**Hand-over note: stop-motion studio visit**

The studio animates puppets that jump, fly and fall. Today they hang them on wires and re-hang them for each frame. They want a hand-wound three-axis stage that holds a puppet in the air and moves it by small, repeatable steps between frames. We expect to sell 200 a year.

What they need:

- **Puppet:** up to 300 g, with an M3 threaded rigging point. It must be set at any angle and stay there when the hand leaves it.
- **Travel:** 200 mm sideways, 400 mm up and down, 380 mm toward and away from the camera, each against 3 N.
- **Steps:** readable to 0.2 mm sideways and 1 mm on the other two axes. On those two, end to end should take no more than 15 turns, because they reset often.
- **Reversing:** no free play on the two long axes when the animator winds back.
- **Holding:** every axis stays put between frames, hands off.
- **Reach:** the puppet must get at least 550 mm in front of the base.
- **Room:** it may stand on a patch of 350 by 120 mm. Leaving out whatever holds the puppet, it must stay under 600 mm high and 450 mm wide at every setting. The space behind it is free.
- **Mass:** 3.5 kg at most; one person carries it between sets.

The set builders fix equipment to the set boards from below with M4 screws, and will do so here.

It works in a dry studio under lamps. There must be no power supply and no cables.

## Design

## What the reach does to everything else

x runs sideways, y away from the camera, z up. A 300 g puppet weighs 3 N. The layout below puts it 680 mm in front of the column, which gives four load cases:

- **Column moment:** 3 N × 0.68 m (puppet) + 3.5 N × 0.22 m (boom) + 0.6 N × 0.6 m (arm) ≈ 3.2 N m.
- **Lift:** drives, boom, arm and puppet weigh about 1.1 kg, so 11 N.
- **First arm joint, arm level:** 3 N × 0.16 m + 0.6 N × 0.08 m ≈ 0.53 N m.
- **Tipping:** at full reach about 2.6 N m acts forward about the feet's front edge, against about 1.4 N m from the rest. The stage must be screwed down, so the feet carry M4 threads.

## Fine sideways, fast on the long axes

| Choice | Taken | Alternative | Why it loses |
|---|---|---|---|
| Long axes | Rack and 12-tooth pinion, 37.7 mm a turn | Lead screw, 8 mm a turn | 400 mm takes 50 turns; 15 allowed |
| Sideways | Four-start screw, 8 mm a turn | The same rack | 37.7/50 = 0.75 mm a mark; 0.2 asked |
| Long guides | The racks themselves, between plates | A 500 mm rail on each axis | About 0.53 kg each; two bring 3.0 kg to about 4.1 kg |
| Fore and aft | Boom slides through its drive | Drive runs along a fixed boom | The boom stays in front of the camera at full length |
| Puppet angle | Clamped ball joints | Single-axis hinges | Several are needed at each joint for the same freedom |

The height adds up as 43.4 mm to the carriage's top, 3 mm for a screw head, 16.1 mm for the level drive, 70 mm for the upright drive, 402.6 mm of travel and 7.8 mm for the top stop: 543 mm.

## A slider that shares the moment

A 300 mm MGN15 rail stands on two feet of 60 × 100 × 10 mm. The Tr8x8 screw runs in two KP08 pillow blocks, 61.5 mm in front of the rail. The carriage plate rests on the nut block in front and on two standoffs in the guide block's rear holes.

With two lines of support, a height error between rail and screw tilts the plate a little and does not jam the nut. The price is that the lead screw carries part of the moment, about 3.2 N m / 74 mm = 43 N, and bends. I estimate that the column leans by 7 to 14 mrad, most at mid travel. The nut block passes 2.4 mm above the feet to leave room for the sag.

The X knob turns in the open, with no plate behind its scale to carry an index. A bent pointer does that, held by a second nut on the right foot's front bolt. Its tip stands 1 mm beside the scale, level with the knob's axis.

The column is a 10 mm square steel rack, held by one M5 screw in a 0.5 mm deep seat that keeps it square. At its tapped end the moment makes about 35 MPa.

## Two winders built against play

Both long axes use the same housing: two 50 × 70 × 3 mm plates, 10.1 ± 0.03 mm apart, with the rack sliding between them. Two pinions 30 mm apart engage the teeth, one driven and one idling. Behind the rack, two pairs of small ball bearings sink 0.2 mm into a 1 mm rubber strip and press with an estimated 40 N a pair. That keeps the teeth in contact on both flanks up to a column moment of 40 N × 30 mm = 1.2 N m, and nobody has to set a mesh. Above that the upper pinion of the Z axis lifts off one flank. With the knob there, only the weight of 11 N would keep it on the other; on the way down that is less than the rack's friction of about 20 N, and the play would show. So the Z knob drives the lower pinion, which the load presses into the teeth. With 40 N or more on it, both flanks stay in contact up to 40 N / tan 20° ≈ 110 N along the rack, against 11 + 20 = 31 N. An adjustable shaft distance would need setting on every unit.

Under full load the upper rollers and the lower pinion take the moment over 45.5 mm: 3.2 N m / 45.5 mm = 70 N. With the lower rollers' 40 N still pressing, that becomes at most 70 + 40 × 15.5 / 45.5 ≈ 84 N at the upper rollers and 84 + 40 = 124 N at the lower pinion.

Three of the four plates are one shape, with two slits. The slit that faces the front is the knob's index. On the Z knob's side the plate lies turned over: its lock stands above the knob and the index in the front edge, as below the knob nobody could read it.

The level winder hangs from a tab bent out of one upright plate. The tab is 23 × 3 mm and works in torsion: 3200 / (0.31 × 23 × 3²) ≈ 50 MPa shear; 5052-H32 yields in shear at about 110 MPa.

## Holding still with the hands off

A rack and pinion runs back under load, so each winder knob hides a brake. A wave spring squeezed by 2.1 mm at 33 N/mm gives 69 N on an acetal disc.

| Axis | Needed at the knob | Available |
|---|---|---|
| Z, hold | 11.1 N × 6 mm = 67 N mm | 69 N × 0.1 × 10.8 mm = 75 N mm from the disc, about 25 more from the collar |
| Z, wind up | 67 + 100 + about 20 N of friction at the rack × 6 mm ≈ 290 N mm; 390 if the brake rubs at 0.2 | Fingers: 19 to 26 N on a 15 mm radius |
| Y, wind | 100 + (3 N + about 20 N of friction) × 6 mm ≈ 240 N mm; 340 if the brake rubs at 0.2 | 16 to 23 N on the same radius |
| X, wind | 3 N × 8 / 2π ≈ 4 N mm plus friction | Fingers |

Thumb screws with acetal pads lock the racks. The steep X screw does not lock itself. Its axis is level, so only friction of nut, seals and bearings has to hold it.

## An arm that stays where it is bent

Three clamps each squeeze two 8 mm balls between spring-hard plates through brass cups. The cups touch the balls about 51° off their axis, which multiplies the grip. With the wings pinched hard (about 1,090 N) and a friction of 0.15, a ball holds 0.15 × 1090 × 4 mm × tan 51° = 0.81 N m against 0.53. Finger-tight, at about 720 N, it only just holds.

The plate sees 545 N × 5.6 mm / 4.2 mm³ ≈ 730 MPa beside its screw hole, hence full-hard 301, which yields at about 965 MPa. The lever runs from the ball's axis to the middle of the pressure under the wing's boss.

The rods are 17-4PH stainless. Where the root rod is brazed into its ball, 0.54 N m on 3 mm makes about 205 MPa, and the heat could soften 304 wire to a yield of about the same. Even overaged by the brazing, 17-4PH yields at about 500 MPa, and a hard-pinched ball slips at 810 / (π × 3³ / 32) ≈ 306 MPa in the rod. At the rack, 0.71 N m on the M4 thread's 3.14 mm core makes about 233 MPa, and a finger-tight wing nut's 720 N adds 93 MPa: 326 MPa together.

## Making 200 a year

At this volume nothing pays for a mould or die. Most shapes stay flat, round or square, and catalogue parts do the rest.

| Pieces | Material | Process |
|---|---|---|
| Feet | Stainless 304 | Laser-cut, holes on the mill |
| Carriage plate | Aluminium 6061-T6 | Laser-cut, seat milled |
| Nut block, front bar | Aluminium 6061-T6 | Milled from bar |
| Knobs | Aluminium 6061-T6 | Turned, scale cut |
| Racks | Steel C45 key bar, zinc plated | Sawn, toothed, tapped |
| Rack strips | Nitrile rubber | Cut from strip |
| Winder and bracket plates | Aluminium 5052-H32, hard anodised | Laser-cut, reamed in a jig; tab bent |
| Pointer | Aluminium 5052-H32, anodised | Laser-cut, bent |
| Spacers | Steel 11SMnPb30 | Turned |
| Shafts, roller axles, round and rail nuts | Stainless 303 | Turned |
| Bushes | Phosphor bronze | Turned |
| Pinions | Brass C360 | Turned, hobbed |
| Collars, drag discs, pads | Acetal | Turned |
| Flange nuts | Stainless 304 | Laser-cut, milled |
| Thumb screws, ball cups | Brass C360 | Turned |
| Joint plates | Stainless 301, hard | Laser-cut, reamed |
| Balls | Stainless 304 | Turned |
| Arm rods | Stainless 17-4PH | Turned from drawn wire |

Bought: rail and guide block, pillow blocks, screw and nut, coupling, standoffs, roller bearings, wave springs, wing screws and nuts, and standard fasteners. There are no cables or hoses.

## Building it up round the racks

1. Bolt the rail to the feet, then fit the screw with its nut block, bearings, coupling and knob, and the pointer beside the knob's scale.
2. Build each winder on one plate, round its rack, and close it with the second plate.
3. Press the knob home against its spring, lock it, and only then fix the pinions.
4. Join the winders at the tab, screw on the carriage plate and set the column on the slider.
5. Fit the root rod and close the arm's clamps one by one.

A worn drag disc comes out once its knob is off.

## Verdict on the brief

| Target | Verdict |
|---|---|
| Puppet 300 g, M3 | Thread met; the root rod's thread sees 326 MPa against a yield of at least 500 MPa; its brazed joint to be tested |
| Any angle, stays put | To be tested; needs hard-pinched wings for margin |
| Travel 200 / 400 / 380 mm | Met: 215 / 402 / 425 mm |
| 3 N on each axis | Not shown: Z may ask 26 N of the fingers on a smooth knob, and X's friction isn't summed; to be tried over full travel, with a wider knob if it tires the hand |
| Steps 0.2 and 1 mm | Met: graduated to 0.16 and 0.75 mm, each scale with a fixed index |
| 15 turns | Met: 10.7 and 11.3 |
| No free play | To be tested; under load the driven Z pinion keeps both flanks up to about 110 N, against 31 N |
| Holds hands off | Z has 1.5 times the need at friction 0.1; Y is level and its brake holds 100 / 6 ≈ 17 N; X to be tested, and needs a lock if it creeps: none is in the model yet |
| Reach 550 mm | Met: 606 mm |
| Patch 350 × 120 mm | Met: 300 × 100 mm |
| Height, width | Met: 543 mm; 391 mm over the whole sideways travel |
| Mass 3.5 kg | Met: about 3.0 kg, estimated |
| Fixing from below, M4 | Met, and required at full reach |
| No power, no cables | Met |
| Dry studio, lamps | Dry suits zinc and stainless; the rubber strips' set and the acetal discs' creep in the lamps' heat are to be worked out |

**Weak spots:**

- Because of the lean, a fully loaded puppet at full reach may change height by up to 5 mm along X (estimated). Along Y the lean alone makes up to 14 mrad × 680 mm ≈ 10 mm; the bending of tab and racks is still to be added. Open until the studio says what it can work with. A second rail would cure the lean and add mass.
- The lower Z stop is half a screw head, overlapping the carriage plate by 2.75 mm. Wound down hard, it bears 390 / 6 + 11 ≈ 76 N on about 7 mm² (half the head's flat face, less its socket), or 11 MPa; 6061-T6 yields at about 275 MPa.

design.py (build123d, millimetres) builds the pieces and their assembly, and ends with product, the parts list, where each made piece names the folder of its shop programs. Its other words: bodies: what moves as one, the first standing still; joins: how the copies of a body hold; joints: a tree, each at 0 in the pose drawn; holds_by: the pair that keeps a setting, or hand, or load; stops: copies that meet at the end of a range; couples: gears, screws, belts and cables; order: each copy with the way it comes from, and how far; show: about six seconds of the product at work; stands: false if it is held, hung or bolted down; mounted: what a wall, door or bench holds; comes_out: pulls right out; carries: the load of its use; yearly: how many are made in a year; spec: the ratings, loads, sizes and flows of such a product; drives: what moves each axis; tools: tool points with their payload; unit: two parts of one bought reducer or screw; tolerances: datums, sizes and fits that matter, by piece. Part 1 of 2:

FILE: design.py
"""Hand-wound three-axis rig for stop-motion animation: screw-driven slider, two rack winders and a ball-jointed arm."""
import math

from build123d import *


# Metric threads and fasteners
PITCH = {2: 0.4, 2.5: 0.45, 3: 0.5, 4: 0.7, 5: 0.8}
TAP_DRILL = {2.5: 2.05, 3: 2.5, 4: 3.3, 5: 4.2}
CLEAR = {2.5: 2.9, 3: 3.4, 4: 4.5, 5: 5.5}
DRILL_POINT = 118
CAP_HEAD = {2.5: (4.5, 2.5, 2), 3: (5.5, 3, 2.5), 4: (7, 4, 3), 5: (8.5, 5, 4)}  # ISO 4762: head, height, key
BUTTON_HEAD = {2: (3.5, 1, 1.3), 3: (5.7, 1.65, 2), 5: (9.5, 2.75, 3)}  # ISO 7380: head, height, key
SET_KEY = {3: 1.5, 4: 2}  # ISO 4026
NUT = {3: (5.5, 2.4), 5: (8, 4.7)}  # ISO 4032: across flats, height
LOCK_NUT_H, LOCK_NUT_RING_D, LOCK_NUT_TOP_D = 6.2, 7.5, 6.4  # ISO 7040 M5
WASHER = {3: (3.2, 7, 0.5), 5: (5.3, 10, 1)}  # ISO 7089: bore, outside, thickness
WING_SPAN, WING_HEIGHT, WING_THICK, WING_BLEND = 19, 11, 2.2, 0.6
WING_BOSS_D, WING_BOSS_TOP_D, WING_BOSS_H = 8, 6.4, 3.6
WING_ROOT, WING_TIP = (3.3, 0.8), (WING_SPAN / 2, 8.4)
EDGE = 0.3

# Feet
FOOT_W, FOOT_D, FOOT_T, FOOT_R = 60, 100, 10, 5
FOOT_X = 120
FOOT_COLUMN, FOOT_ROW = 20, 41
FOOT_SINK_D = 4.8
FOOT_BORE_D, FOOT_BORE_DEPTH = 6, 4
FOOT_BOLT_L = 20
FOOT_M4 = [(0, -FOOT_ROW), (0, 0), (0, FOOT_ROW), (-FOOT_COLUMN, 0), (FOOT_COLUMN, 0)]
FOOT_M3 = [(-FOOT_COLUMN, -FOOT_ROW), (-FOOT_COLUMN, FOOT_ROW)]
FOOT_BOLTS = [(FOOT_COLUMN, -FOOT_ROW), (FOOT_COLUMN, FOOT_ROW)]

# Guide: MGN15 rail with one MGN15H block
RAIL_L, RAIL_W, RAIL_H, RAIL_PITCH, RAIL_HOLES = 300, 15, 10, 40, 8
RAIL_HOLE_D, RAIL_BORE_D, RAIL_BORE_DEPTH = 3.5, 6, 4.5
RACE_Y, RACE_Z, RACE_R = 7.7, 7.5, 1.25
RAIL_Y = FOOT_ROW
RAIL_NUT_AF, RAIL_NUT_HEAD = 7, 1.4
RAIL_NUT_D, RAIL_NUT_SLEEVE = RAIL_BORE_D - 0.2, RAIL_BORE_DEPTH + 0.1  # bears on the floor of the rail's counterbore
GUIDE_L, GUIDE_W, GUIDE_TOP, GUIDE_UNDER = 43.4, 32, 16, 4
GUIDE_HOLES, GUIDE_THREAD = 25, 4
GUIDE_TAPS = [(x, y) for x in (-GUIDE_HOLES / 2, GUIDE_HOLES / 2) for y in (-GUIDE_HOLES / 2, GUIDE_HOLES / 2)]
GUIDE_CAP_L, GUIDE_SEAL_L = 5.6, 1.5
SEAL_SCREW_Y, SEAL_SCREW_Z, SEAL_SCREW_L = 9, 13, 5
SEAL_SCREW_SINK = 0.4
OIL_HOLE_D, OIL_HOLE_Z = 1.2, 12

# Pillow blocks: KP08
PILLOW_X = FOOT_X + FOOT_COLUMN
PILLOW_L, PILLOW_W, PILLOW_EAR, PILLOW_CENTRE, PILLOW_BOLTS, PILLOW_HOLE_D = 55, 13, 5, 15, 42, 5
PILLOW_RING_D, PILLOW_RING_W = 28, 9
PILLOW_RECESS_D, PILLOW_RECESS, PILLOW_SEAM_W, PILLOW_SEAM_H = 24.5, 0.5, 0.6, 0.2
INSERT_D, INSERT_W, INSERT_SEAL_D, INSERT_RING_D, INSERT_RING_L = 22, 7, 19, 12, 11.5
INSERT_MOUTH_D = math.sqrt(INSERT_D ** 2 - INSERT_W ** 2)
INSERT_LIP = 0.4
INSERT_SCREW_X, INSERT_SCREW_ANGLES = 6.1, (60, -60)

# Lead screw and nut: Tr8x8, four starts
SCREW_D, SCREW_CREST_D, SCREW_ROOT_D, SCREW_LEAD, SCREW_STARTS, SCREW_L = 8, 7.94, 6.4, 8, 4, 300
SCREW_THREAD_FROM, SCREW_THREAD_L, SCREW_SECTIONS = 10, 270, 15
SCREW_Y, SCREW_Z = -FOOT_ROW / 2, FOOT_T + PILLOW_CENTRE
SCREW_X = -PILLOW_X - INSERT_W / 2
LEAD_NUT_D, LEAD_NUT_L, LEAD_NUT_PILOT = 10.2, 15, 1.5
LEAD_FLANGE_D, LEAD_FLANGE_T, LEAD_FLANGE_PCD = 22, 3.5, 16

# Rigid coupling, 8 to 5
COUPLING_D, COUPLING_L, COUPLING_SCREW = 14, 25, 5
COUPLING_DEEP = 10
COUPLING_X = 148
COUPLING_ANGLE = 215

# Knobs
KNOB_D, KNOB_L, KNOB_CHAMFER = 30, 38.5, 1
DIAL_D, DIAL_L, NECK_D, NECK_L = 29, 12, 28, 3.5
KNOB_SCREW_Z = DIAL_L + NECK_L / 2
DIAL_CHAMFER = 0.5
KNOB_RECESS = (15, 1.5)  # diameter and depth, for the coupling's end
KNOB_SEAT, KNOB_REAMED = 20, 19.6  # the shaft's end stops on the bore's flat floor
TICKS, LONG_TICKS, TICK_L, LONG_TICK_L = 50, 10, 4.8, 7
TICK_CUTTER, LONG_TICK_CUTTER, TICK_DEPTH = 1, 1.5, 0.15  # width of the ticks
X_KNOB_X = 172

# Pointer of the X knob's scale, on the right foot's front bolt over the pillow block's nut
POINTER_Z = FOOT_T + PILLOW_EAR + WASHER[3][2] + NUT[3][1]
POINTER_T, POINTER_BEND_R = 1, 1
POINTER_Y = SCREW_Y - DIAL_D / 2 + FOOT_ROW  # its upright ends where the dial begins
POINTER_W = 2 * (POINTER_Y - POINTER_T - POINTER_BEND_R)
POINTER_FROM, POINTER_TO, POINTER_TIP = 12, 24, X_KNOB_X - PILLOW_X - 1
POINTER_TIP_Z, POINTER_HEAD = SCREW_Z - POINTER_Z, 3

# Shafts
SHAFT_BORE, SHAFT_CHAMFER = 5, 0.5
SHAFT_D, REAM_DRILL = SHAFT_BORE - 0.05, SHAFT_BORE - 0.2
FLAT_R, FLAT_L = 2, 5
CENTRE_D = 2  # for the tailstock
STUB_L = 32
STUB_X = X_KNOB_X + KNOB_SEAT - STUB_L
STUB_FLATS = (COUPLING_X + COUPLING_L - COUPLING_SCREW - STUB_X, X_KNOB_X + KNOB_SCREW_Z - STUB_X)

# Carriage
CARRIAGE_X = -6
STANDOFF_AF, STANDOFF_L, STANDOFF_STUD, STANDOFF_THREAD = 4.7, 12, 6, 7
DECK_Z = FOOT_T + GUIDE_TOP + NUT[3][1] + STANDOFF_L
BLOCK_L, BLOCK_W = 30, 34
BLOCK_H = 28
BLOCK_TOP = DECK_Z - SCREW_Z
BLOCK_HOLES_X, BLOCK_HOLES_Y = 20, 24
BLOCK_BORE = 10.3
BLOCK_M4_DEPTH, BLOCK_M3_DEPTH = (9, 11.5), (8, 10)  # thread and drill
DECK_EAR_Y = (RAIL_Y + GUIDE_HOLES / 2 - SCREW_Y - BLOCK_HOLES_Y / 2) / 2
DECK_Y = RAIL_Y + GUIDE_HOLES / 2 - DECK_EAR_Y
DECK_CORNER_X, DECK_CORNER_D = 21, 2.5
DECK_M4 = [(-BLOCK_HOLES_X / 2, -DECK_EAR_Y), (BLOCK_HOLES_X / 2, -DECK_EAR_Y)]
# Both standoffs stand in the guide block's rear holes, so the lead screw shares the boom's moment.
DECK_M3 = [(-GUIDE_HOLES / 2, DECK_EAR_Y), (GUIDE_HOLES / 2, DECK_EAR_Y)]
DECK_CORNERS = [(x, y) for x in (-DECK_CORNER_X, DECK_CORNER_X) for y in (-DECK_EAR_Y, DECK_EAR_Y)]
SEAT_W, SEAT_L, SEAT_R, SEAT_DEPTH, SEAT_Y = 10.05, 16, 2, 0.5, -0.5  # keeps the upright square

# Racks and pinions: module 1, 20 degrees; the racks are cut from h9 key steel
MODULE, PRESSURE_ANGLE = 1, 20
TOOTH_PITCH = math.pi * MODULE
RACK_L, RACK_W, RACK_GAPS = 500, 10, 159
RACK_BACK = 4
RACK_PITCH_LINE = RACK_W - RACK_BACK - MODULE
FIRST_GAP = (RACK_L - (RACK_GAPS - 1) * TOOTH_PITCH) / 2
RACK_STOP = 5
RACK_END_DEPTH, RACK_STOP_DEPTH = (12, 14.5), (5.5, 7.5)  # thread and drill
UPRIGHT_THREAD, ROOT_THREAD = 5, 4
# The rollers sink into a rubber strip of 70 Shore A on the rack's back. Each pair presses with about 40 N, which takes up
# the backlash and the bushes' play and keeps the rack on both flanks of both pinions: there is no mesh to set.
STRIP_W, STRIP_T, STRIP_SQUEEZE = 9.5, 1, 0.2
TEETH, SHIFT, BACKLASH, PINION_W = 12, 0.3, 0.02, 8.8
PINION_R = MODULE * TEETH / 2
PINION_D = 2 * PINION_R + 2 * MODULE * (1 + SHIFT)

# Winder: u runs across the plates toward the rack's back, v along the rack (up or to the front), w along the knob
PLATE_W, PLATE_L, PLATE_T, PLATE_R = 50, 70, 3, 3
GAP, GAP_TOLERANCE = RACK_W + 0.1, 0.03  # the plated rack slides between the plates; spacers and roller axles are held so close
OUTSIDE = GAP / 2 + PLATE_T
SHAFT_V = 15
SHAFT_HOLES = [(0, SHAFT_V), (0, -SHAFT_V)]
RACK_U = PINION_R + SHIFT * MODULE + RACK_PITCH_LINE
ROLLER_BORE, ROLLER_D, ROLLER_W, ROLLER_RING_D = 5, 10, 4, 6.4  # bearing MR105ZZ
ROLLER_U, ROLLER_V = RACK_U + RACK_BACK + STRIP_T - STRIP_SQUEEZE + ROLLER_D / 2, 30.5
AXLE_D, AXLE_COLLAR_D, AXLE_COLLAR_L = ROLLER_BORE - 0.03, 6, 1  # the inner rings are set with retaining compound
SPACER_U, SPACER_V, SPACER_D = -21.5, 31.5, 5
SPACER_HOLE_D, AXLE_HOLE_D = 3.1, 4
PILOT_D, PILOT_L = AXLE_HOLE_D - 0.03, 1.5  # the axles' ends in their reamed holes place the rollers and line up both plates
SPACER_HOLES = [(SPACER_U, SPACER_V), (SPACER_U, -SPACER_V)]
AXLE_HOLES = [(ROLLER_U, ROLLER_V), (ROLLER_U, -ROLLER_V)]
MOUNT_U, MOUNT_V = -19, 6
MOUNT_HOLES = [(MOUNT_U, MOUNT_V), (MOUNT_U, -MOUNT_V)]
DECK_SPARE = [(-MOUNT_U, -MOUNT_V), (-MOUNT_U, MOUNT_V)]
SLIT_W, SLIT_L, SIDE_SLIT_L, SLIT_R = 2.2, 7, 12, 1
BUSH_SEAT_D = 7
BUSH_D, BUSH_L, BUSH_FLANGE_D, BUSH_FLANGE_T = BUSH_SEAT_D + 0.04, 2.9, 9, 0.5
COLLAR_D, COLLAR_L, COLLAR_BORE = 11, 5.5, 5.1
SHAFT_HEAD_D, SHAFT_HEAD_L = 8, 1.5
KNOB_GAP = 0.5
KNOB_W = OUTSIDE + KNOB_GAP
SHAFT_HEAD_W = -OUTSIDE - WASHER[5][2] - COLLAR_L
SHAFT_END_W = KNOB_W + KNOB_SEAT
KNOB_FLAT_W = KNOB_W + KNOB_SCREW_Z + 2 - FLAT_L / 2  # this flat's outer end catches the tip of the knob's M4 set screw

# Drag brake: a wave spring in the knob presses a disc on the plate, and draws the shaft's head against the collar.
# Pushed home on its shaft, the knob squeezes the spring by 2.1, to 70 N; an error or wear of 0.2 changes that by a tenth.
# At a friction of only 0.1 the brake holds 100 N mm, against 67 N mm from winders, arm and puppet; the thumb screws add drag at will.
SPRING_BORE, SPRING_D, SPRING_FREE, SPRING_FITTED, SPRING_RATE = 18.6, 24.6, 5.6, 3.5, 33
SPRING_T, SPRING_TURNS, SPRING_WAVES = 0.35, 4, 3.5  # 790 MPa as fitted
SPRING_PRESS = 0.15
DISC_T, DISC_RELIEF, DISC_BOSS_D, DISC_BOSS_L = 1.5, 0.3, SPRING_BORE - 0.4, 2.5
SPRING_RECESS = (SPRING_D + 0.4, DISC_T + SPRING_FITTED - KNOB_GAP)  # diameter and depth

# Idler, locks, front bar and tab
IDLER_HEAD_D, IDLER_HEAD_RIM, IDLER_HEAD_L, IDLER_HEAD_TOP_D = 10.5, 0.8, 2.5, 4
IDLER_SHOULDER, IDLER_THREAD_L = OUTSIDE + 0.25, 8  # head and round nut stay clear of the thickest anodised plates
RELIEF_D, RELIEF_L = 2.3, 1.5  # behind the M3 threads
ROUND_NUT_D, ROUND_NUT_L, ROUND_NUT_RECESS_D, ROUND_NUT_RECESS = 12, 6, 8, 0.5
LOCK_V, LOCK_SCREWS = -10, 11.5
LOCK_HOLES = [(RACK_U, LOCK_V + LOCK_SCREWS / 2), (RACK_U, LOCK_V - LOCK_SCREWS / 2)]
FLANGE_W, FLANGE_L, FLANGE_T = 7, 18, 3
FLANGE_SPOT_D, FLANGE_SPOT_DEPTH = 5, 0.5
PAD_HOLE_D, PAD_D, PAD_L = 5, 4.85, 2.5
THUMB_L, THUMB_THREAD_L = 14, 6.5
THUMB_HEAD_D, THUMB_HEAD_L, THUMB_DOME, THUMB_TOP_D = 9.5, 4, 1.3, 3
THUMB_COLLAR_D, THUMB_COLLAR_L, THUMB_NECK_D = 5.5, 1.5, 4
BAR_L, BAR_D, BAR_PROUD, BAR_HOLES = 41, 12, 2, 30
BAR_FRONT = -PLATE_W / 2 - BAR_PROUD
BAR_W = RACK_W - 0.2
BAR_HOLE_DEPTH = (7, 9.5)  # thread and drill
LEVEL_OFFSET = PLATE_W / 2 - SPACER_U  # the level winder comes down on the carriage plate with half a corner screw's head
TAB_R, TAB_BEND_R = 5.5, 4
TAB_W = 2 * (MOUNT_V + TAB_R)
TAB_HOLE = LEVEL_OFFSET + MOUNT_U - OUTSIDE
TAB_RELIEF_W, TAB_RELIEF_L = 3, 10

# Arm
BALL_D, BALL_FACE, BALL_HOLE_D, BALL_SEAT = 8, 3.6, 3.1, 1.5
BALL_SPAN = 15
JAW_W, JAW_T, JAW_GAP, JAW_HOLE_D = 10.5, 2, 8, 4.2
CUP_SEAT_D, CUP_BORE, CUP_FLANGE_D, CUP_FLANGE_T, CUP_L, CUP_CHAMFER = 5.5, 4, 7.5, 1.55, 3.8, 0.5
# A cup wedges its ball on a band 50 to 52 degrees off its axis, as wide as the rod's tilt allows. At a friction of 0.15 a ball holds
# 0.81 N m with the wings pinched hard (0.68 N m on the greased thread, 1090 N); the level, straight arm with its puppet asks 0.53.
CUP_RELIEF_D, CUP_RELIEF_L = 6.1, 0.6
BALL_TILT = 15  # each way across the clamp, until the rod meets a cup
CUP_D = CUP_SEAT_D + 0.03
CUP_GRIP = 0.02  # the wing screw draws each cup so far onto its ball
WING_SCREW_L = 16
ROD_D, LINK_L, TIP_L, TIP_THREAD_L, TIP_NUT = 3, 44, 27, 17, 8
ROOT_D, ROOT_L, ROOT_THREAD_L, ROOT_NECK_L = 4, 50, 23, 8
ROOT_IN_RACK = 9

WINDER_Z = 263.7
LEVEL_Y = -197
ROOT_WING = 35
# Each clamp: spin, lean and swing on its first ball, swing and lean of the next rod, angles of wing screw and wing nut
ARM_POSE = [(3, -4, -115, 3, 2, -55, -10), (1, 12, -14, 66, 4, 25, 25), (8, 1, 60, -38, 0, -40, 30)]
TIP_WING = 5

# Frames
UPRIGHT_Z = DECK_Z + PLATE_T - SEAT_DEPTH
WINDER_Y = DECK_Y - RACK_U
LEVEL_Z = WINDER_Z - PLATE_L / 2 - OUTSIDE
LEVEL_X = CARRIAGE_X - LEVEL_OFFSET - RACK_U
FLIP = Rot(180, 0, 0)
SPINDLE = Plane((0, SCREW_Y, SCREW_Z), x_dir=(0, 1, 0), z_dir=(1, 0, 0)).location
COUPLING = SPINDLE * Rot(0, 0, COUPLING_ANGLE)
GUIDE = Pos(CARRIAGE_X, RAIL_Y, FOOT_T)
UPRIGHT = Pos(CARRIAGE_X, DECK_Y, UPRIGHT_Z)
LEVEL = Plane((LEVEL_X, LEVEL_Y, LEVEL_Z), x_dir=(0, 0, -1), z_dir=(0, 1, 0)).location
Z_WINDER = Plane((CARRIAGE_X, WINDER_Y, WINDER_Z), x_dir=(0, 1, 0), z_dir=(1, 0, 0)).location
Y_WINDER = Plane((CARRIAGE_X - LEVEL_OFFSET, WINDER_Y, LEVEL_Z), x_dir=(-1, 0, 0), z_dir=(0, 0, 1)).location
WINDERS = [Z_WINDER, Y_WINDER]
FACES = [FLIP, Location()]


def in_mesh(winder, gap_v, v, near):
    """A pinion's frame: its teeth in the rack's gaps, and its set screw in the gap nearest to that angle."""
    step = 360 / TEETH
    angle = math.degrees((gap_v - v) / PINION_R) + step / 2
    return winder * Pos(0, v, 0) * Rot(0, 0, angle + step * round((near - angle) / step))


Z_GAP, Y_GAP = UPRIGHT_Z + FIRST_GAP - WINDER_Z, WINDER_Y - LEVEL_Y - FIRST_GAP
# The Z knob drives the lower pinion, which the load presses into the teeth.
PINIONS = [in_mesh(Z_WINDER, Z_GAP, -SHAFT_V, 255), in_mesh(Z_WINDER, Z_GAP, SHAFT_V, 90),
           in_mesh(Y_WINDER, Y_GAP, SHAFT_V, 110), in_mesh(Y_WINDER, Y_GAP, -SHAFT_V, 255)]
DRIVERS, IDLERS = PINIONS[0::2], PINIONS[1::2]
KNOBS = [COUPLING * Pos(0, 0, X_KNOB_X) * Rot(0, 0, 180), *[p * Pos(0, 0, KNOB_W) * Rot(0, 0, 90) for p in DRIVERS]]
ROLLERS = [w * Pos(ROLLER_U, v, 0) * face * Pos(0, 0, AXLE_COLLAR_L / 2) for w in WINDERS for v in (ROLLER_V, -ROLLER_V) for face in FACES]
LOCKS = [w * Pos(RACK_U, v, 0) * face for w, v, face in ((Z_WINDER, LOCK_V, FLIP), (Z_WINDER, -LOCK_V, Location()), (Y_WINDER, LOCK_V, Location()))]
SEALS = [GUIDE * Rot(0, 0, turn) * Pos(GUIDE_L / 2, 0, 0) for turn in (180, 0)]
INSERTS = [SPINDLE * Pos(0, 0, x) for x in (-PILLOW_X, PILLOW_X)]
RADIAL = Rot(0, 90, 0)

ROOT = Plane((LEVEL_X, LEVEL_Y, LEVEL_Z), x_dir=(1, 0, 0), z_dir=(0, -1, 0)).location
BALLS, CLAMPS, RODS, WING_SCREWS, WING_NUTS = [], [], [], [], []
ball_place = ROOT * Pos(0, 0, ROOT_L)
for spin, lean_in, swing_in, swing_out, lean_out, screw_wing, nut_wing in ARM_POSE:
    clamp = ball_place * Rot(0, 0, spin) * Rot(0, lean_in, 0) * Rot(swing_in, 0, 0) * Pos(0, 0, BALL_SPAN / 2)
    rod = clamp * Pos(0, 0, BALL_SPAN / 2) * Rot(swing_out, 0, 0) * Rot(0, lean_out, 0)
    BALLS += [ball_place, rod * FLIP]
    CLAMPS.append(clamp * RADIAL)
    RODS.append(rod)
    WING_SCREWS.append(clamp * RADIAL * Pos(0, 0, JAW_GAP / 2 + JAW_T) * Rot(0, 0, screw_wing))
    WING_NUTS.append(clamp * RADIAL * FLIP * Pos(0, 0, JAW_GAP / 2 + JAW_T) * Rot(0, 0, nut_wing))
    ball_place = rod * Pos(0, 0, LINK_L)
JAWS = [clamp * face * Pos(0, 0, JAW_GAP / 2) for clamp in CLAMPS for face in FACES]

ON_BASE = (Align.CENTER, Align.CENTER, Align.MIN)
FROM_TOP = (Align.CENTER, Align.CENTER, Align.MAX)


def polar(radius, angle):
    return radius * math.cos(math.radians(angle)), radius * math.sin(math.radians(angle))


def point_length(d):
    return d / 2 / math.tan(math.radians(DRILL_POINT / 2))


def half_section(*points):
    """A closed outline (radius, z) to revolve about Z."""
    with BuildSketch(Plane.XZ) as section:
        Polygon(*points, align=None)
    return section.sketch


def tapped_hole(d, thread, drilled):
    """A blind tapped hole from z = 0 down, with its chamfer and the drill's point."""
    core = TAP_DRILL[d]
    with BuildPart() as hole:
        revolve(half_section((0, 0), (d / 2 + 0.2, 0), (d / 2, -0.2), (d / 2, -thread), (core / 2, -thread), (core / 2, -drilled),
                             (0, -drilled - point_length(core))), Axis.Z)
    return hole.part


def ring_section(bore, outside, length, edge, bore_edge):
    """A sleeve's half section from z = 0, chamfered outside and inside."""
    r, R = bore / 2, outside / 2
    inner = [(r + bore_edge, length), (r, length - bore_edge), (r, bore_edge), (r + bore_edge, 0)] if bore_edge else [(r, length), (r, 0)]
    outer = [(R - edge, 0), (R, edge), (R, length - edge), (R - edge, length)] if edge else [(R, 0), (R, length)]
    return half_section(*outer, *inner)


def flat_cutter():
    """What is milled off a shaft for a set screw that comes along +x."""
    with BuildPart() as flat:
        with Locations((FLAT_R, 0, 0)):
            Box(SHAFT_BORE, 2 * SHAFT_BORE, FLAT_L, align=(Align.MIN, Align.CENTER, Align.CENTER))
    return flat.part


# Made pieces: slider

def make_foot():
    with BuildPart() as foot:
        with BuildSketch():
            RectangleRounded(FOOT_W, FOOT_D, FOOT_R)
        extrude(amount=FOOT_T)
        chamfer(foot.edges().group_by(Axis.Z)[0] + foot.edges().group_by(Axis.Z)[-1], EDGE)
        with Locations(*[(x, y, FOOT_T) for x, y in FOOT_M4]):
            CounterSinkHole(2, FOOT_SINK_D / 2, counter_sink_angle=90)
        with Locations(*[(x, y, FOOT_T) for x, y in FOOT_M3]):
            CounterSinkHole(1.5, FOOT_SINK_D / 2, counter_sink_angle=90)
        with Locations(*[Pos(x, y, 0) * FLIP for x, y in FOOT_BOLTS]):
            CounterBoreHole(CLEAR[3] / 2, FOOT_BORE_D / 2, FOOT_BORE_DEPTH)
    return foot.part


def make_rail_nut():
    """A sleeve nut for the rail's end bolts; its head is the guide block's stop."""
    R, corner, top = RAIL_NUT_D / 2, RAIL_NUT_AF / math.sqrt(3), RAIL_NUT_SLEEVE + RAIL_NUT_HEAD
    bevel = corner - RAIL_NUT_AF / 2 + 0.1
    with BuildPart() as nut:
        extrude(key_socket(RAIL_NUT_AF, 0), top)
        revolve(half_section((1.5, 0), (R - 0.2, 0), (R, EDGE), (R, RAIL_NUT_SLEEVE), (corner + 0.05, RAIL_NUT_SLEEVE), (corner + 0.05, top - bevel - 0.05),
                             (corner - bevel, top), (1.5, top)), Axis.Z, mode=Mode.INTERSECT)
    return nut.part


def make_nut_block():
    """Origin on the screw's axis; the nut's flange bears on the +x face."""
    with BuildPart() as block:
        with Locations((0, 0, BLOCK_TOP)):
            Box(BLOCK_L, BLOCK_W, BLOCK_H, align=FROM_TOP)
        chamfer(block.edges().group_by(Axis.X)[0] + block.edges().group_by(Axis.X)[-1], EDGE)
        with Locations(Plane.YZ.offset(BLOCK_L / 2)):
            CounterSinkHole(BLOCK_BORE / 2, BLOCK_BORE / 2 + EDGE, counter_sink_angle=90)
            with PolarLocations(LEAD_FLANGE_PCD / 2, 4):
                add(tapped_hole(3, *BLOCK_M3_DEPTH), mode=Mode.SUBTRACT)
        with Locations((0, 0, BLOCK_TOP)):
            with GridLocations(BLOCK_HOLES_X, BLOCK_HOLES_Y, 2, 2):
                add(tapped_hole(4, *BLOCK_M4_DEPTH), mode=Mode.SUBTRACT)
    return block.part


def make_carriage_plate():
    with BuildPart() as plate:
        with BuildSketch():
            RectangleRounded(PLATE_W, PLATE_L, PLATE_R)
            for d, places in ((CLEAR[UPRIGHT_THREAD], [(0, 0)]), (CLEAR[4], DECK_M4), (CLEAR[3], DECK_M3), (DECK_CORNER_D, DECK_CORNERS),
                              (CLEAR[5], DECK_SPARE), (BUSH_SEAT_D, SHAFT_HOLES)):
                with Locations(*places):
                    Circle(d / 2, mode=Mode.SUBTRACT)
        extrude(amount=PLATE_T)
        with BuildSketch(Plane.XY.offset(PLATE_T)):
            with Locations((0, SEAT_Y)):
                RectangleRounded(SEAT_W, SEAT_L, SEAT_R)
        extrude(amount=-SEAT_DEPTH, mode=Mode.SUBTRACT)
    return plate.part


def make_stub_shaft():
    with BuildPart() as shaft:
        Cylinder(SHAFT_D / 2, STUB_L, align=ON_BASE)
        chamfer(shaft.edges().filter_by(GeomType.CIRCLE), SHAFT_CHAMFER)
        with Locations((0, 0, STUB_L)):
            Cone(0, CENTRE_D / 2, CENTRE_D / 2, align=FROM_TOP, mode=Mode.SUBTRACT)
        with Locations(Pos(0, 0, STUB_FLATS[0]), Pos(0, 0, STUB_FLATS[1]) * Rot(0, 0, 180)):
            add(flat_cutter(), mode=Mode.SUBTRACT)
    return shaft.part


def make_pointer():
    """Bent up from sheet, with z = 0 on the nut below; its tip stands beside the X knob's scale, level with the axis."""
    inside, top = POINTER_Y - POINTER_T, POINTER_TIP_Z + POINTER_HEAD
    with BuildPart() as pointer:
        with BuildSketch(Plane.YZ.offset(POINTER_FROM)):
            Polygon((-POINTER_W / 2, 0), (POINTER_Y, 0), (POINTER_Y, top), (inside, top), (inside, POINTER_T), (-POINTER_W / 2, POINTER_T), align=None)
        extrude(amount=POINTER_TO - POINTER_FROM)
        for level, radius in ((1, POINTER_BEND_R), (0, POINTER_BEND_R + POINTER_T)):
            fillet(pointer.edges().filter_by(Axis.X).group_by(Axis.Z)[level].sort_by(Axis.Y)[-1:], radius)
        with BuildSketch():
            Circle(POINTER_W / 2)
            Rectangle(POINTER_FROM, POINTER_W, align=(Align.MIN, Align.CENTER))
            Circle(CLEAR[3] / 2, mode=Mode.SUBTRACT)
        extrude(amount=POINTER_T)
        with BuildSketch(Plane.XZ.offset(-POINTER_Y)):
            Polygon((POINTER_TO, POINTER_TIP_Z - POINTER_HEAD), (POINTER_TIP, POINTER_TIP_Z), (POINTER_TO, top), align=None)
        extrude(amount=POINTER_T)
    return pointer.part


def tick_circle(cutter):
    return DIAL_D / 2 + cutter / 2 - TICK_DEPTH


def graduated_knob(recess_d, recess_depth):
    """Scale end at z = 0."""
    R, bore, grip = KNOB_D / 2, SHAFT_BORE / 2, DIAL_L + NECK_L
    with BuildPart() as knob:
        revolve(half_section((recess_d / 2 + EDGE, 0), (DIAL_D / 2, 0), (DIAL_D / 2, DIAL_L - DIAL_CHAMFER), (NECK_D / 2, DIAL_L), (NECK_D / 2, grip), (R, grip),
                             (R, KNOB_L - KNOB_CHAMFER), (R - KNOB_CHAMFER, KNOB_L), (0, KNOB_L), (0, KNOB_SEAT), (REAM_DRILL / 2, KNOB_SEAT),
                             (REAM_DRILL / 2, KNOB_REAMED), (bore, KNOB_REAMED), (bore, recess_depth + EDGE), (bore + EDGE, recess_depth),
                             (recess_d / 2, recess_depth), (recess_d / 2, EDGE)), Axis.Z)
        with Locations(Pos(0, 0, KNOB_SCREW_Z) * RADIAL):
            Cylinder(2, R, align=ON_BASE, mode=Mode.SUBTRACT)
        with Locations(*[polar(tick_circle(TICK_CUTTER), 360 * k / TICKS) for k in range(TICKS) if k % (TICKS // LONG_TICKS)]):
            Cylinder(TICK_CUTTER / 2, TICK_L, align=ON_BASE, mode=Mode.SUBTRACT)
        with PolarLocations(tick_circle(LONG_TICK_CUTTER), LONG_TICKS):
            Cylinder(LONG_TICK_CUTTER / 2, LONG_TICK_L, align=ON_BASE, mode=Mode.SUBTRACT)
    return knob.part


def make_knob():
    with BuildPart() as knob:
        add(graduated_knob(*KNOB_RECESS))
    return knob.part


def make_winder_knob():
    """The drag spring lies in its recess."""
    with BuildPart() as knob:
        add(graduated_knob(*SPRING_RECESS))
    return knob.part


# Made pieces: racks and winders

def rack(stop_side, end_thread):
    """Along z with the teeth toward -y; tapped in the end at z = 0, and M3 for the stop screw near the other."""
    slope = math.tan(math.radians(PRESSURE_ANGLE))
    tip, root = -RACK_PITCH_LINE - MODULE, -RACK_PITCH_LINE + 1.25 * MODULE
    mouth, floor = TOOTH_PITCH / 4 + MODULE * slope, TOOTH_PITCH / 4 - 1.25 * MODULE * slope
    gaps = [FIRST_GAP + k * TOOTH_PITCH for k in range(RACK_GAPS)]
    teeth = [p for z in gaps for p in ((tip, z - mouth), (root, z - floor), (root, z + floor), (tip, z + mouth))]
    with BuildPart() as bar:
        with BuildSketch(Plane.YZ.offset(-RACK_W / 2)):
            Polygon((tip, 0), (RACK_BACK, 0), (RACK_BACK, RACK_L), (tip, RACK_L), *teeth[::-1], align=None)
        extrude(amount=RACK_W)
        with Locations(FLIP):
            add(tapped_hole(end_thread, *RACK_END_DEPTH), mode=Mode.SUBTRACT)
        with Locations(Pos(stop_side * RACK_W / 2, 0, RACK_L - RACK_STOP) * Rot(0, stop_side * 90, 0)):
            add(tapped_hole(3, *RACK_STOP_DEPTH), mode=Mode.SUBTRACT)
    return bar.part


def make_upright_rack():
    with BuildPart() as upright:
        add(rack(1, UPRIGHT_THREAD))
        with Locations(Pos(0, 0, RACK_STOP) * RADIAL):
            Cylinder(TAP_DRILL[3] / 2, RACK_W / 2, align=ON_BASE, mode=Mode.SUBTRACT)
    return upright.part


def make_level_rack():
    with BuildPart() as level:
        add(rack(-1, ROOT_THREAD))
    return level.part


def make_rack_strip():
    """The rollers' springy track, glued on the rack's back."""
    with BuildPart() as strip:
        with Locations((0, RACK_BACK, 0)):
            Box(STRIP_W, STRIP_T, RACK_L, align=(Align.CENTER, Align.MIN, Align.MIN))
    return strip.part


def plate_outline():
    """The slit in the end is the index of the Y knob's scale."""
    with BuildSketch() as outline:
        RectangleRounded(PLATE_W, PLATE_L, PLATE_R)
        with Locations((0, PLATE_L / 2)):
            SlotOverall(2 * SLIT_L, SLIT_W, rotation=90, mode=Mode.SUBTRACT)
        fillet(outline.vertices().group_by(Axis.Y)[-1].filter_by_position(Axis.X, -SLIT_W, SLIT_W), SLIT_R)
    return outline.sketch


def plate_holes():
    with BuildSketch() as holes:
        for d, places in ((SPACER_HOLE_D, SPACER_HOLES), (AXLE_HOLE_D, AXLE_HOLES), (BUSH_SEAT_D, SHAFT_HOLES), (CLEAR[5], MOUNT_HOLES),
                          (PAD_HOLE_D, [(RACK_U, LOCK_V)]), (2.5, LOCK_HOLES)):
            with Locations(*places):
                Circle(d / 2)
    return holes.sketch


def make_winder_plate():
    """Behind the Z knob it lies turned over: its lock is above the knob, and the slit in its front edge is the index."""
    with BuildPart() as plate:
        extrude(plate_outline(), PLATE_T)
        extrude(plate_holes(), PLATE_T, mode=Mode.SUBTRACT)
        with BuildSketch():
            with Locations((-PLATE_W / 2, SHAFT_V)):
                SlotOverall(2 * SIDE_SLIT_L, SLIT_W)
        extrude(amount=PLATE_T, mode=Mode.SUBTRACT)
    return plate.part


def bracket_outline():
    """The winder plate, relieved on both sides of its tab, up to the start of the bend."""
    with BuildSketch() as outline:
        add(plate_outline())
        with Locations((0, -PLATE_L / 2)):
            Rectangle(TAB_W, 2 * (PLATE_T + TAB_BEND_R), mode=Mode.SUBTRACT)
            with GridLocations(TAB_W + TAB_RELIEF_W, 0, 2, 1):
                SlotOverall(2 * TAB_RELIEF_L, TAB_RELIEF_W, rotation=90, mode=Mode.SUBTRACT)
    return outline.sketch


def make_bracket_plate():
    """The upright winder's left plate; its tab carries the level winder."""
    foot = -PLATE_L / 2
    knee = foot + PLATE_T + TAB_BEND_R
    with BuildPart() as plate:
        extrude(bracket_outline(), PLATE_T)
        with BuildSketch(Plane.XZ.offset(-knee)):
            Rectangle(TAB_W, PLATE_T, align=(Align.CENTER, Align.MIN))
        revolve(axis=Axis((0, knee, -TAB_BEND_R), (1, 0, 0)), revolution_arc=90)
        with BuildSketch(Plane.XZ.offset(-foot)) as tab:
            with Locations((0, -TAB_BEND_R)):
                Rectangle(TAB_W, TAB_HOLE + TAB_R - TAB_BEND_R, align=(Align.CENTER, Align.MAX))
            fillet(tab.vertices().group_by(Axis.Y)[0], TAB_R)
            with Locations((-MOUNT_V, -TAB_HOLE), (MOUNT_V, -TAB_HOLE)):
                Circle(CLEAR[5] / 2, mode=Mode.SUBTRACT)
        extrude(amount=-PLATE_T)
        extrude(plate_holes(), PLATE_T, mode=Mode.SUBTRACT)
    return plate.part


def make_front_bar():
    """Mounting bar in the upright winder's front edge; z = 0 bears on the knob's plate."""
    with BuildPart() as bar:
        with Locations((BAR_FRONT, 0, 0)):
            Box(BAR_D, BAR_L, BAR_W, align=(Align.MIN, Align.CENTER, Align.MAX))
        chamfer(bar.edges().group_by(Axis.Z)[0] + bar.edges().group_by(Axis.Z)[-1], EDGE)
        with Locations(*MOUNT_HOLES):
            CounterSinkHole(2.5, 2.5 + EDGE, counter_sink_angle=90)
        with Locations(*[Pos(BAR_FRONT, v, -BAR_W / 2) * Rot(0, -90, 0) for v in (-BAR_HOLES / 2, BAR_HOLES / 2)]):
            add(tapped_hole(3, *BAR_HOLE_DEPTH), mode=Mode.SUBTRACT)
    return bar.part


def make_spacer():
    with BuildPart() as spacer:
        revolve(ring_section(3, SPACER_D, GAP, 0.2, 0), Axis.Z)
    return spacer.part


def make_roller_axle():
    """Seats for two MR105ZZ bearings between the shoulders that space the plates; tapped M3 right through."""
    R, pilot, collar = AXLE_D / 2, PILOT_D / 2, AXLE_COLLAR_L / 2
    half = [(AXLE_COLLAR_D / 2, collar), (R, collar), (R, GAP / 2 - EDGE), (R - 0.05, GAP / 2), (pilot, GAP / 2), (pilot, GAP / 2 + PILOT_L - EDGE),
            (pilot - 0.15, GAP / 2 + PILOT_L), (1.5, GAP / 2 + PILOT_L)]
    with BuildPart() as axle:
        revolve(half_section(*half, *[(r, -z) for r, z in half[::-1]]), Axis.Z)
    return axle.part


def make_bush():
    """The flange lies inside the housing, below z = 0."""
    r, R, F = SHAFT_BORE / 2, BUSH_D / 2, BUSH_FLANGE_D / 2
    with BuildPart() as bush:
        revolve(half_section((r + 0.2, -BUSH_FLANGE_T), (F, -BUSH_FLANGE_T), (F, 0), (R, 0), (R, BUSH_L - 0.4), (R - 0.15, BUSH_L),
                             (r + 0.2, BUSH_L), (r, BUSH_L - 0.2), (r, 0.2 - BUSH_FLANGE_T)), Axis.Z)
    return bush.part


def make_pinion():
    """The set screw lies along +x, in a gap between two teeth."""
    alpha = math.radians(PRESSURE_ANGLE)
    base, root, tip = PINION_R * math.cos(alpha), PINION_R - MODULE * (1.25 - SHIFT), PINION_D / 2
    thickness = MODULE * (math.pi / 2 + 2 * SHIFT * math.tan(alpha)) - BACKLASH

    def half_tooth(radius):
        roll = math.acos(base / radius)
        return math.degrees(thickness / (2 * PINION_R) + math.tan(alpha) - alpha - math.tan(roll) + roll)

    step, flank = 360 / TEETH, [base + (tip - base) * f for f in (0, 0.1, 0.3, 0.6, 1)]
    with BuildPart() as pinion:
        with BuildSketch():
            with BuildLine():
                for k in range(TEETH):
                    tooth = (k + 0.5) * step
                    ThreePointArc(polar(base, tooth - step + half_tooth(base)), polar(root, tooth - step / 2), polar(base, tooth - half_tooth(base)))
                    Spline(*[polar(r, tooth - half_tooth(r)) for r in flank])
                    ThreePointArc(polar(tip, tooth - half_tooth(tip)), polar(tip, tooth), polar(tip, tooth + half_tooth(tip)))
                    Spline(*[polar(r, tooth + half_tooth(r)) for r in flank[::-1]])
            make_face()
        extrude(amount=PINION_W / 2, both=True)
        with Locations(*[face * Pos(0, 0, PINION_W / 2) for face in FACES]):
            CounterSinkHole(SHAFT_BORE / 2, SHAFT_BORE / 2 + EDGE, counter_sink_angle=90)
        with Locations(RADIAL):
            Cylinder(1.5, tip, align=ON_BASE, mode=Mode.SUBTRACT)
    return pinion.part


def make_knob_shaft():
    """Origin in the middle of the pinion."""
    R, H, end = SHAFT_D / 2, SHAFT_HEAD_D / 2, SHAFT_HEAD_W - SHAFT_HEAD_L
    with BuildPart() as shaft:
        revolve(half_section((0, end), (H - EDGE, end), (H, end + EDGE), (H, SHAFT_HEAD_W), (R, SHAFT_HEAD_W), (R, SHAFT_END_W - SHAFT_CHAMFER),
                             (R - SHAFT_CHAMFER, SHAFT_END_W), (CENTRE_D / 2, SHAFT_END_W), (0, SHAFT_END_W - CENTRE_D / 2)), Axis.Z)
        with Locations(Location(), Pos(0, 0, KNOB_FLAT_W) * Rot(0, 0, 90)):
            add(flat_cutter(), mode=Mode.SUBTRACT)
    return shaft.part


def make_idler_shaft():
    """Origin in the middle of the pinion; the round nut seats on the shoulder."""
    R, H, s = SHAFT_D / 2, IDLER_HEAD_D / 2, IDLER_SHOULDER
    top, end = -s - IDLER_HEAD_L, s + IDLER_THREAD_L
    with BuildPart() as shaft:
        with BuildSketch(Plane.XZ):
            with BuildLine():
                Polyline((H, -s - IDLER_HEAD_RIM), (H, -s), (R, -s), (R, s - EDGE), (R - EDGE, s), (RELIEF_D / 2, s), (RELIEF_D / 2, s + RELIEF_L),
                         (1.5, s + RELIEF_L), (1.5, end - 0.4), (1.1, end), (0, end), (0, top), (IDLER_HEAD_TOP_D / 2, top))
                TangentArc((IDLER_HEAD_TOP_D / 2, top), (H, -s - IDLER_HEAD_RIM), tangent=(1, 0))
            make_face()
        revolve(axis=Axis.Z)
        add(flat_cutter(), mode=Mode.SUBTRACT)
    return shaft.part


def make_round_nut():
    with BuildPart() as nut:
        revolve(ring_section(3, ROUND_NUT_D, ROUND_NUT_L, 0.5, 0), Axis.Z)
        with Locations((0, 0, ROUND_NUT_L)):
            Cylinder(ROUND_NUT_RECESS_D / 2, ROUND_NUT_RECESS, align=FROM_TOP, mode=Mode.SUBTRACT)
    return nut.part


def make_collar():
    with BuildPart() as collar:
        revolve(ring_section(COLLAR_BORE, COLLAR_D, COLLAR_L, EDGE, EDGE), Axis.Z)
    return collar.part


def make_drag_disc():
    """Its rim rubs on the plate at z = 0; its boss centres the spring."""
    r, R, boss, rim, top = COLLAR_BORE / 2, SPRING_D / 2, DISC_BOSS_D / 2, SPRING_BORE / 2, DISC_T + DISC_BOSS_L
    with BuildPart() as disc:
        revolve(half_section((r + EDGE, DISC_RELIEF), (rim, DISC_RELIEF), (rim, 0), (R, 0), (R, DISC_T - EDGE), (R - EDGE, DISC_T), (boss, DISC_T),
                             (boss, top - EDGE), (boss - EDGE, top), (r, top), (r, DISC_RELIEF + EDGE)), Axis.Z)
    return disc.part


def make_flange_nut():
    with BuildPart() as flange:
        with BuildSketch():
            SlotOverall(FLANGE_L, FLANGE_W, rotation=90)
            Circle(1.5, mode=Mode.SUBTRACT)
        extrude(amount=FLANGE_T)
        with Locations((0, 0, FLANGE_T)):
            with GridLocations(0, LOCK_SCREWS, 1, 2):
                CounterBoreHole(CLEAR[2.5] / 2, FLANGE_SPOT_D / 2, FLANGE_SPOT_DEPTH)
    return flange.part


def make_friction_pad():
    with BuildPart() as pad:
        Cylinder(PAD_D / 2, PAD_L, align=ON_BASE)
        chamfer(pad.edges().group_by(Axis.Z)[-1], EDGE)
    return pad.part


def make_thumb_screw():
    """Tip at z = 0."""
    H, neck, collar = THUMB_HEAD_D / 2, THUMB_NECK_D / 2, THUMB_COLLAR_D / 2
    t, head = THUMB_THREAD_L, THUMB_L - THUMB_HEAD_L
    with BuildPart() as screw:
        with BuildSketch(Plane.XZ):
            with BuildLine():
                Polyline((THUMB_TOP_D / 2, THUMB_L), (0, THUMB_L), (0, 0), (1.1, 0), (1.5, 0.4), (1.5, t - RELIEF_L), (RELIEF_D / 2, t - RELIEF_L),
                         (RELIEF_D / 2, t), (collar, t), (collar, t + THUMB_COLLAR_L), (neck, t + THUMB_COLLAR_L), (neck, head), (H, head),
                         (H, THUMB_L - THUMB_DOME))
                TangentArc((THUMB_TOP_D / 2, THUMB_L), (H, THUMB_L - THUMB_DOME), tangent=(1, 0))
            make_face()
        revolve(axis=Axis.Z)
    return screw.part


# Made pieces: arm

def make_joint_plate():
    """A spring-hard beam over two balls: the wing screw pulls on its middle."""
    with BuildPart() as plate:
        with BuildSketch():
            SlotCenterToCenter(BALL_SPAN, JAW_W)
            Circle(JAW_HOLE_D / 2, mode=Mode.SUBTRACT)
            with GridLocations(BALL_SPAN, 0, 2, 1):
                Circle(CUP_SEAT_D / 2, mode=Mode.SUBTRACT)
        extrude(amount=JAW_T)
    return plate.part


def make_ball_cup():
    """The ball bears on a spherical band at the mouth of the flange, below z = 0; behind the band the cup is drilled clear of it."""
    r, R, F, face = CUP_BORE / 2, CUP_D / 2, CUP_FLANGE_D / 2, -CUP_FLANGE_T
    relief, floor = CUP_RELIEF_D / 2, face + CUP_RELIEF_L
    with BuildPart() as cup:
        revolve(half_section((relief, face), (F - CUP_CHAMFER, face), (F, face + CUP_CHAMFER), (F, 0), (R, 0), (R, CUP_L - 0.5), (R - 0.2, CUP_L), (r, CUP_L),
                             (r, floor + point_length(CUP_RELIEF_D - CUP_BORE)), (relief, floor)), Axis.Z)
        with Locations((0, 0, -JAW_GAP / 2 - CUP_GRIP)):
            Sphere(BALL_D / 2, mode=Mode.SUBTRACT)
    return cup.part


def make_ball():
    """The rod is silver-brazed into it from -z."""
    hole = BALL_HOLE_D / 2
    with BuildPart() as ball:
        Sphere(BALL_D / 2)
        split(bisect_by=Plane.XY.offset(-BALL_FACE))
        revolve(half_section((0, -BALL_FACE), (hole, -BALL_FACE), (hole, BALL_SEAT), (0, BALL_SEAT + point_length(BALL_HOLE_D))), Axis.Z, mode=Mode.SUBTRACT)
    return ball.part


def make_root_rod():
    """z = 0 at the rack's end, into which its M4 thread goes."""
    end = ROOT_L + BALL_SEAT
    neck, step = end - ROOT_NECK_L, (ROOT_D - ROD_D) / 2
    with BuildPart() as rod:
        revolve(half_section((0, -ROOT_IN_RACK), (ROOT_D / 2 - EDGE, -ROOT_IN_RACK), (ROOT_D / 2, EDGE - ROOT_IN_RACK), (ROOT_D / 2, neck - 2 * step),
                             (ROD_D / 2, neck), (ROD_D / 2, end - EDGE), (ROD_D / 2 - EDGE, end), (0, end)), Axis.Z)
    return rod.part


def plain_rod(start, end):
    with BuildPart() as rod:
        with Locations((0, 0, start)):
            Cylinder(ROD_D / 2, end - start, align=ON_BASE)
        chamfer(rod.edges().filter_by(GeomType.CIRCLE), EDGE)
    return rod.part


def make_link_rod():
    """z = 0 in the middle of its first ball."""
    return plain_rod(-BALL_SEAT, LINK_L + BALL_SEAT)


def make_tip_rod():
    """Its M3 thread takes the puppet."""
    return plain_rod(-BALL_SEAT, TIP_L)


# Bought units

def make_rail():
    with BuildPart() as rail:
        with BuildSketch(Plane.YZ) as section:
            Rectangle(RAIL_W, RAIL_H, align=(Align.CENTER, Align.MIN))
            chamfer(section.vertices(), 0.4)
            with Locations((-RACE_Y, RACE_Z), (RACE_Y, RACE_Z)):
                Circle(RACE_R, mode=Mode.SUBTRACT)
        extrude(amount=RAIL_L / 2, both=True)
        with Locations((0, 0, RAIL_H)):
            with GridLocations(RAIL_PITCH, 0, RAIL_HOLES, 1):
                CounterBoreHole(RAIL_HOLE_D / 2, RAIL_BORE_D / 2, RAIL_BORE_DEPTH)
    return rail.part


def guide_section(inset):
    """Across the guide block."""
    with BuildSketch(Plane.YZ) as section:
        with Locations((0, GUIDE_UNDER)):
            RectangleRounded(GUIDE_W - 2 * inset, GUIDE_TOP - GUIDE_UNDER - inset, 0.5, align=(Align.CENTER, Align.MIN))
        Rectangle(RAIL_W + 0.3, RAIL_H + 0.2, align=(Align.CENTER, Align.MIN), mode=Mode.SUBTRACT)
        with Locations((-RACE_Y, RACE_Z), (RACE_Y, RACE_Z)):
            Circle(RACE_R - 0.03)
    return section.sketch


def make_guide_block():
    with BuildPart() as block:
        extrude(guide_section(0), GUIDE_L / 2, dir=(1, 0, 0), both=True)
        with Locations((0, 0, GUIDE_TOP)):
            Box(GUIDE_L, 18, 0.4, align=FROM_TOP, mode=Mode.SUBTRACT)
            with GridLocations(GUIDE_HOLES, GUIDE_HOLES, 2, 2):
                Hole(1.5, GUIDE_THREAD + 0.5)
    return block.part


def make_guide_cap():
    with BuildPart() as cap:
        extrude(guide_section(0.4), GUIDE_CAP_L, dir=(1, 0, 0))
        with Locations(*[Pos(GUIDE_CAP_L, y, SEAL_SCREW_Z) * RADIAL for y in (-SEAL_SCREW_Y, SEAL_SCREW_Y)]):
            Hole(1, GUIDE_CAP_L)
        with Locations(Pos(GUIDE_CAP_L, 0, OIL_HOLE_Z) * RADIAL):
            Hole(OIL_HOLE_D / 2, GUIDE_CAP_L / 2)
    return cap.part


def make_guide_seal():
    with BuildPart() as seal:
        extrude(guide_section(0.5), GUIDE_SEAL_L, dir=(1, 0, 0))
        with Locations(*[Pos(GUIDE_SEAL_L, y, SEAL_SCREW_Z) * RADIAL for y in (-SEAL_SCREW_Y, SEAL_SCREW_Y)]):
            CounterBoreHole(1, 1.9, SEAL_SCREW_SINK)
        with Locations(Pos(GUIDE_SEAL_L, 0, OIL_HOLE_Z) * RADIAL):
            Hole(OIL_HOLE_D / 2)
    return seal.part

def make_pillow_block():
    """The shaft lies along x. A die casting, with its parting seam over the crown and the two slots through which the insert goes in."""
    R, leg = PILLOW_RING_D / 2, PILLOW_RING_D / 2 + 0.5
    with BuildPart() as housing:
        with BuildSketch(Plane.YZ):
            Rectangle(PILLOW_L, PILLOW_EAR, align=(Align.CENTER, Align.MIN))
            Polygon((-leg, PILLOW_EAR), (leg, PILLOW_EAR), (R - 0.1, PILLOW_CENTRE), (0.1 - R, PILLOW_CENTRE), align=None)
            Rectangle(2 * (leg - 2.5), PILLOW_CENTRE - 5, align=(Align.CENTER, Align.MIN), mode=Mode.SUBTRACT)
            with Locations((0, PILLOW_CENTRE)):
                Circle(R)
                Circle(INSERT_MOUTH_D / 2, mode=Mode.SUBTRACT)
        extrude(amount=PILLOW_W / 2, both=True)
        with BuildSketch(Plane.XZ):
            side = [(PILLOW_W / 2, 0), (PILLOW_W / 2, PILLOW_EAR), (PILLOW_RING_W / 2, PILLOW_CENTRE - 2), (PILLOW_RING_W / 2, 2 * PILLOW_CENTRE)]
            Polygon(*side, *[(-x, z) for x, z in side[::-1]], align=None)
        extrude(amount=PILLOW_L, both=True, mode=Mode.INTERSECT)
        fillet(housing.edges().filter_by(Axis.Z).filter_by(lambda e: abs(e.center().Y) > PILLOW_L / 2 - 1), 3)
        with BuildSketch():
            with GridLocations(0, PILLOW_BOLTS, 1, 2):
                Circle(PILLOW_HOLE_D / 2)
        extrude(amount=PILLOW_EAR, mode=Mode.SUBTRACT)
        with Locations(Pos(0, 0, PILLOW_CENTRE) * RADIAL):
            Sphere(INSERT_D / 2, mode=Mode.SUBTRACT)
            Box(INSERT_W + 0.2, INSERT_D + 0.4, PILLOW_W, align=FROM_TOP, mode=Mode.SUBTRACT)
            with Locations(*[face * Pos(0, 0, PILLOW_RING_W / 2 - PILLOW_RECESS) for face in FACES]):
                Cylinder(PILLOW_RECESS_D / 2, PILLOW_W, align=ON_BASE, mode=Mode.SUBTRACT)
        with BuildSketch(Plane.XY.offset(PILLOW_CENTRE)):
            with Locations((0, R)):
                Rectangle(PILLOW_SEAM_W, 2 * PILLOW_SEAM_H)
        revolve(axis=Axis((0, 0, PILLOW_CENTRE), (1, 0, 0)), revolution_arc=180)
    return housing.part


def make_insert_race():
    """Its spherical outside aligns itself in the housing; its lips hold the seals."""
    with BuildPart() as race:
        Sphere(INSERT_D / 2)
        Cylinder(INSERT_D, INSERT_W, mode=Mode.INTERSECT)
        Hole(INSERT_SEAL_D / 2 - INSERT_LIP)
        Cylinder(INSERT_SEAL_D / 2, INSERT_W - 2 * INSERT_LIP, mode=Mode.SUBTRACT)
    return race.part


def make_insert_seal():
    with BuildPart() as seal:
        revolve(ring_section(INSERT_RING_D + 0.06, INSERT_SEAL_D, INSERT_W - 2 * INSERT_LIP, 0, 0), Axis.Z)
    return seal.part


def make_insert_ring():
    with BuildPart() as ring:
        revolve(ring_section(SCREW_D, INSERT_RING_D, INSERT_RING_L, EDGE, EDGE), Axis.Z)
        with Locations(*[Pos(0, 0, INSERT_W / 2 + INSERT_SCREW_X) * Rot(0, 0, a) * RADIAL for a in INSERT_SCREW_ANGLES]):
            Cylinder(1.5, INSERT_RING_D / 2, align=ON_BASE, mode=Mode.SUBTRACT)
    return ring.part


def make_lead_screw():
    """Right-handed, along z from 0: the thread's faces run between helices, from one bearing to the other."""
    crest, root, step = SCREW_CREST_D / 2, SCREW_ROOT_D / 2, 360 / SCREW_STARTS
    land, length, thread_end = 0.18 * step, SCREW_THREAD_L / SCREW_SECTIONS, SCREW_THREAD_FROM + SCREW_THREAD_L
    twist = 360 / SCREW_LEAD
    corners = [(r, k * step + a) for k in range(SCREW_STARTS) for r, a in ((crest, -land), (crest, land), (root, step / 2 - land), (root, step / 2 + land))]
    helices = [Rot(0, 0, a) * Edge.make_helix(SCREW_LEAD, length, r) for r, a in corners]
    flanks = [Face.make_surface_from_curves(a, b) for a, b in zip(helices, helices[1:] + helices[:1])]
    faces = [Pos(0, 0, SCREW_THREAD_FROM + k * length) * Rot(0, 0, k * length * twist) * f for k in range(SCREW_SECTIONS) for f in flanks]
    for start, end, shoulder in ((0, SCREW_THREAD_FROM, SCREW_THREAD_FROM), (thread_end, SCREW_L, thread_end)):
        with BuildPart() as journal:
            with Locations((0, 0, start)):
                Cylinder(SCREW_D / 2 - 0.01, end - start, align=ON_BASE)
            chamfer(journal.edges().filter_by(GeomType.CIRCLE).sort_by(Axis.Z)[-1 if start else 0], 0.5)
        face = journal.faces().sort_by(Axis.Z)[0 if start else -1]
        lobes = Wire.make_polygon([(*polar(r, a + (shoulder - SCREW_THREAD_FROM) * twist), shoulder) for r, a in corners])
        faces += [f for f in journal.faces() if f != face] + [Face(face.outer_wire(), [lobes])]
    return Solid(Shell(faces))


def make_lead_nut():
    """z = 0 under the flange."""
    with BuildPart() as nut:
        with Locations((0, 0, -LEAD_NUT_PILOT)):
            Cylinder(LEAD_NUT_D / 2, LEAD_NUT_L, align=ON_BASE)
        Cylinder(LEAD_FLANGE_D / 2, LEAD_FLANGE_T, align=ON_BASE)
        chamfer(nut.edges().filter_by(GeomType.CIRCLE).filter_by(lambda e: e.radius > LEAD_NUT_D or not 0 <= e.center().Z <= LEAD_FLANGE_T), EDGE)
        Hole(SCREW_D / 2 + 0.02)
        with PolarLocations(LEAD_FLANGE_PCD / 2, 4):
            Hole(1.75)
    return nut.part


def make_coupling():
    """The lead screw enters at z = 0, the stub shaft at the other end."""
    big, small, R = SCREW_D / 2, SHAFT_BORE / 2, COUPLING_D / 2
    with BuildPart() as coupling:
        revolve(half_section((big + EDGE, 0), (R - 0.5, 0), (R, 0.5), (R, COUPLING_L - 0.5), (R - 0.5, COUPLING_L), (small + EDGE, COUPLING_L),
                             (small, COUPLING_L - EDGE), (small, COUPLING_DEEP), (big, COUPLING_DEEP), (big, EDGE)), Axis.Z)
        with Locations(*[Pos(0, 0, z) * RADIAL for z in (COUPLING_SCREW, COUPLING_L - COUPLING_SCREW)]):
            Cylinder(1.5, R, align=ON_BASE, mode=Mode.SUBTRACT)
    return coupling.part


def make_wave_washer():
    """A flat wire wound crest on crest, from z = 0; the crests of its first and last turn lie SPRING_PRESS deep in its seats."""
    height, steps = SPRING_FITTED + 2 * SPRING_PRESS, 28
    rise = height / SPRING_TURNS

    def underside(turn):
        low, high = max(turn - 1, 0) * rise, min(turn * rise - 0.05, height) - SPRING_T
        return low + (high - low) * (1 - math.cos(2 * math.pi * SPRING_WAVES * turn)) / 2

    turns = [k / steps for k in range(steps // 2, round((SPRING_TURNS + 0.5) * steps) + 1)]
    corners = [(SPRING_BORE, 0), (SPRING_D, 0), (SPRING_D, SPRING_T), (SPRING_BORE, SPRING_T)]
    edges = [Edge.make_spline([Vector(*polar(d / 2, 360 * t), underside(t) + z) for t in turns], parameters=turns) for d, z in corners]
    sides = [Face.make_surface_from_curves(a, b) for a, b in zip(edges, edges[1:] + edges[:1])]
    return Solid(Shell(sides + [Face(Wire.make_polygon([edge @ end for edge in edges])) for end in (0, 1)]))
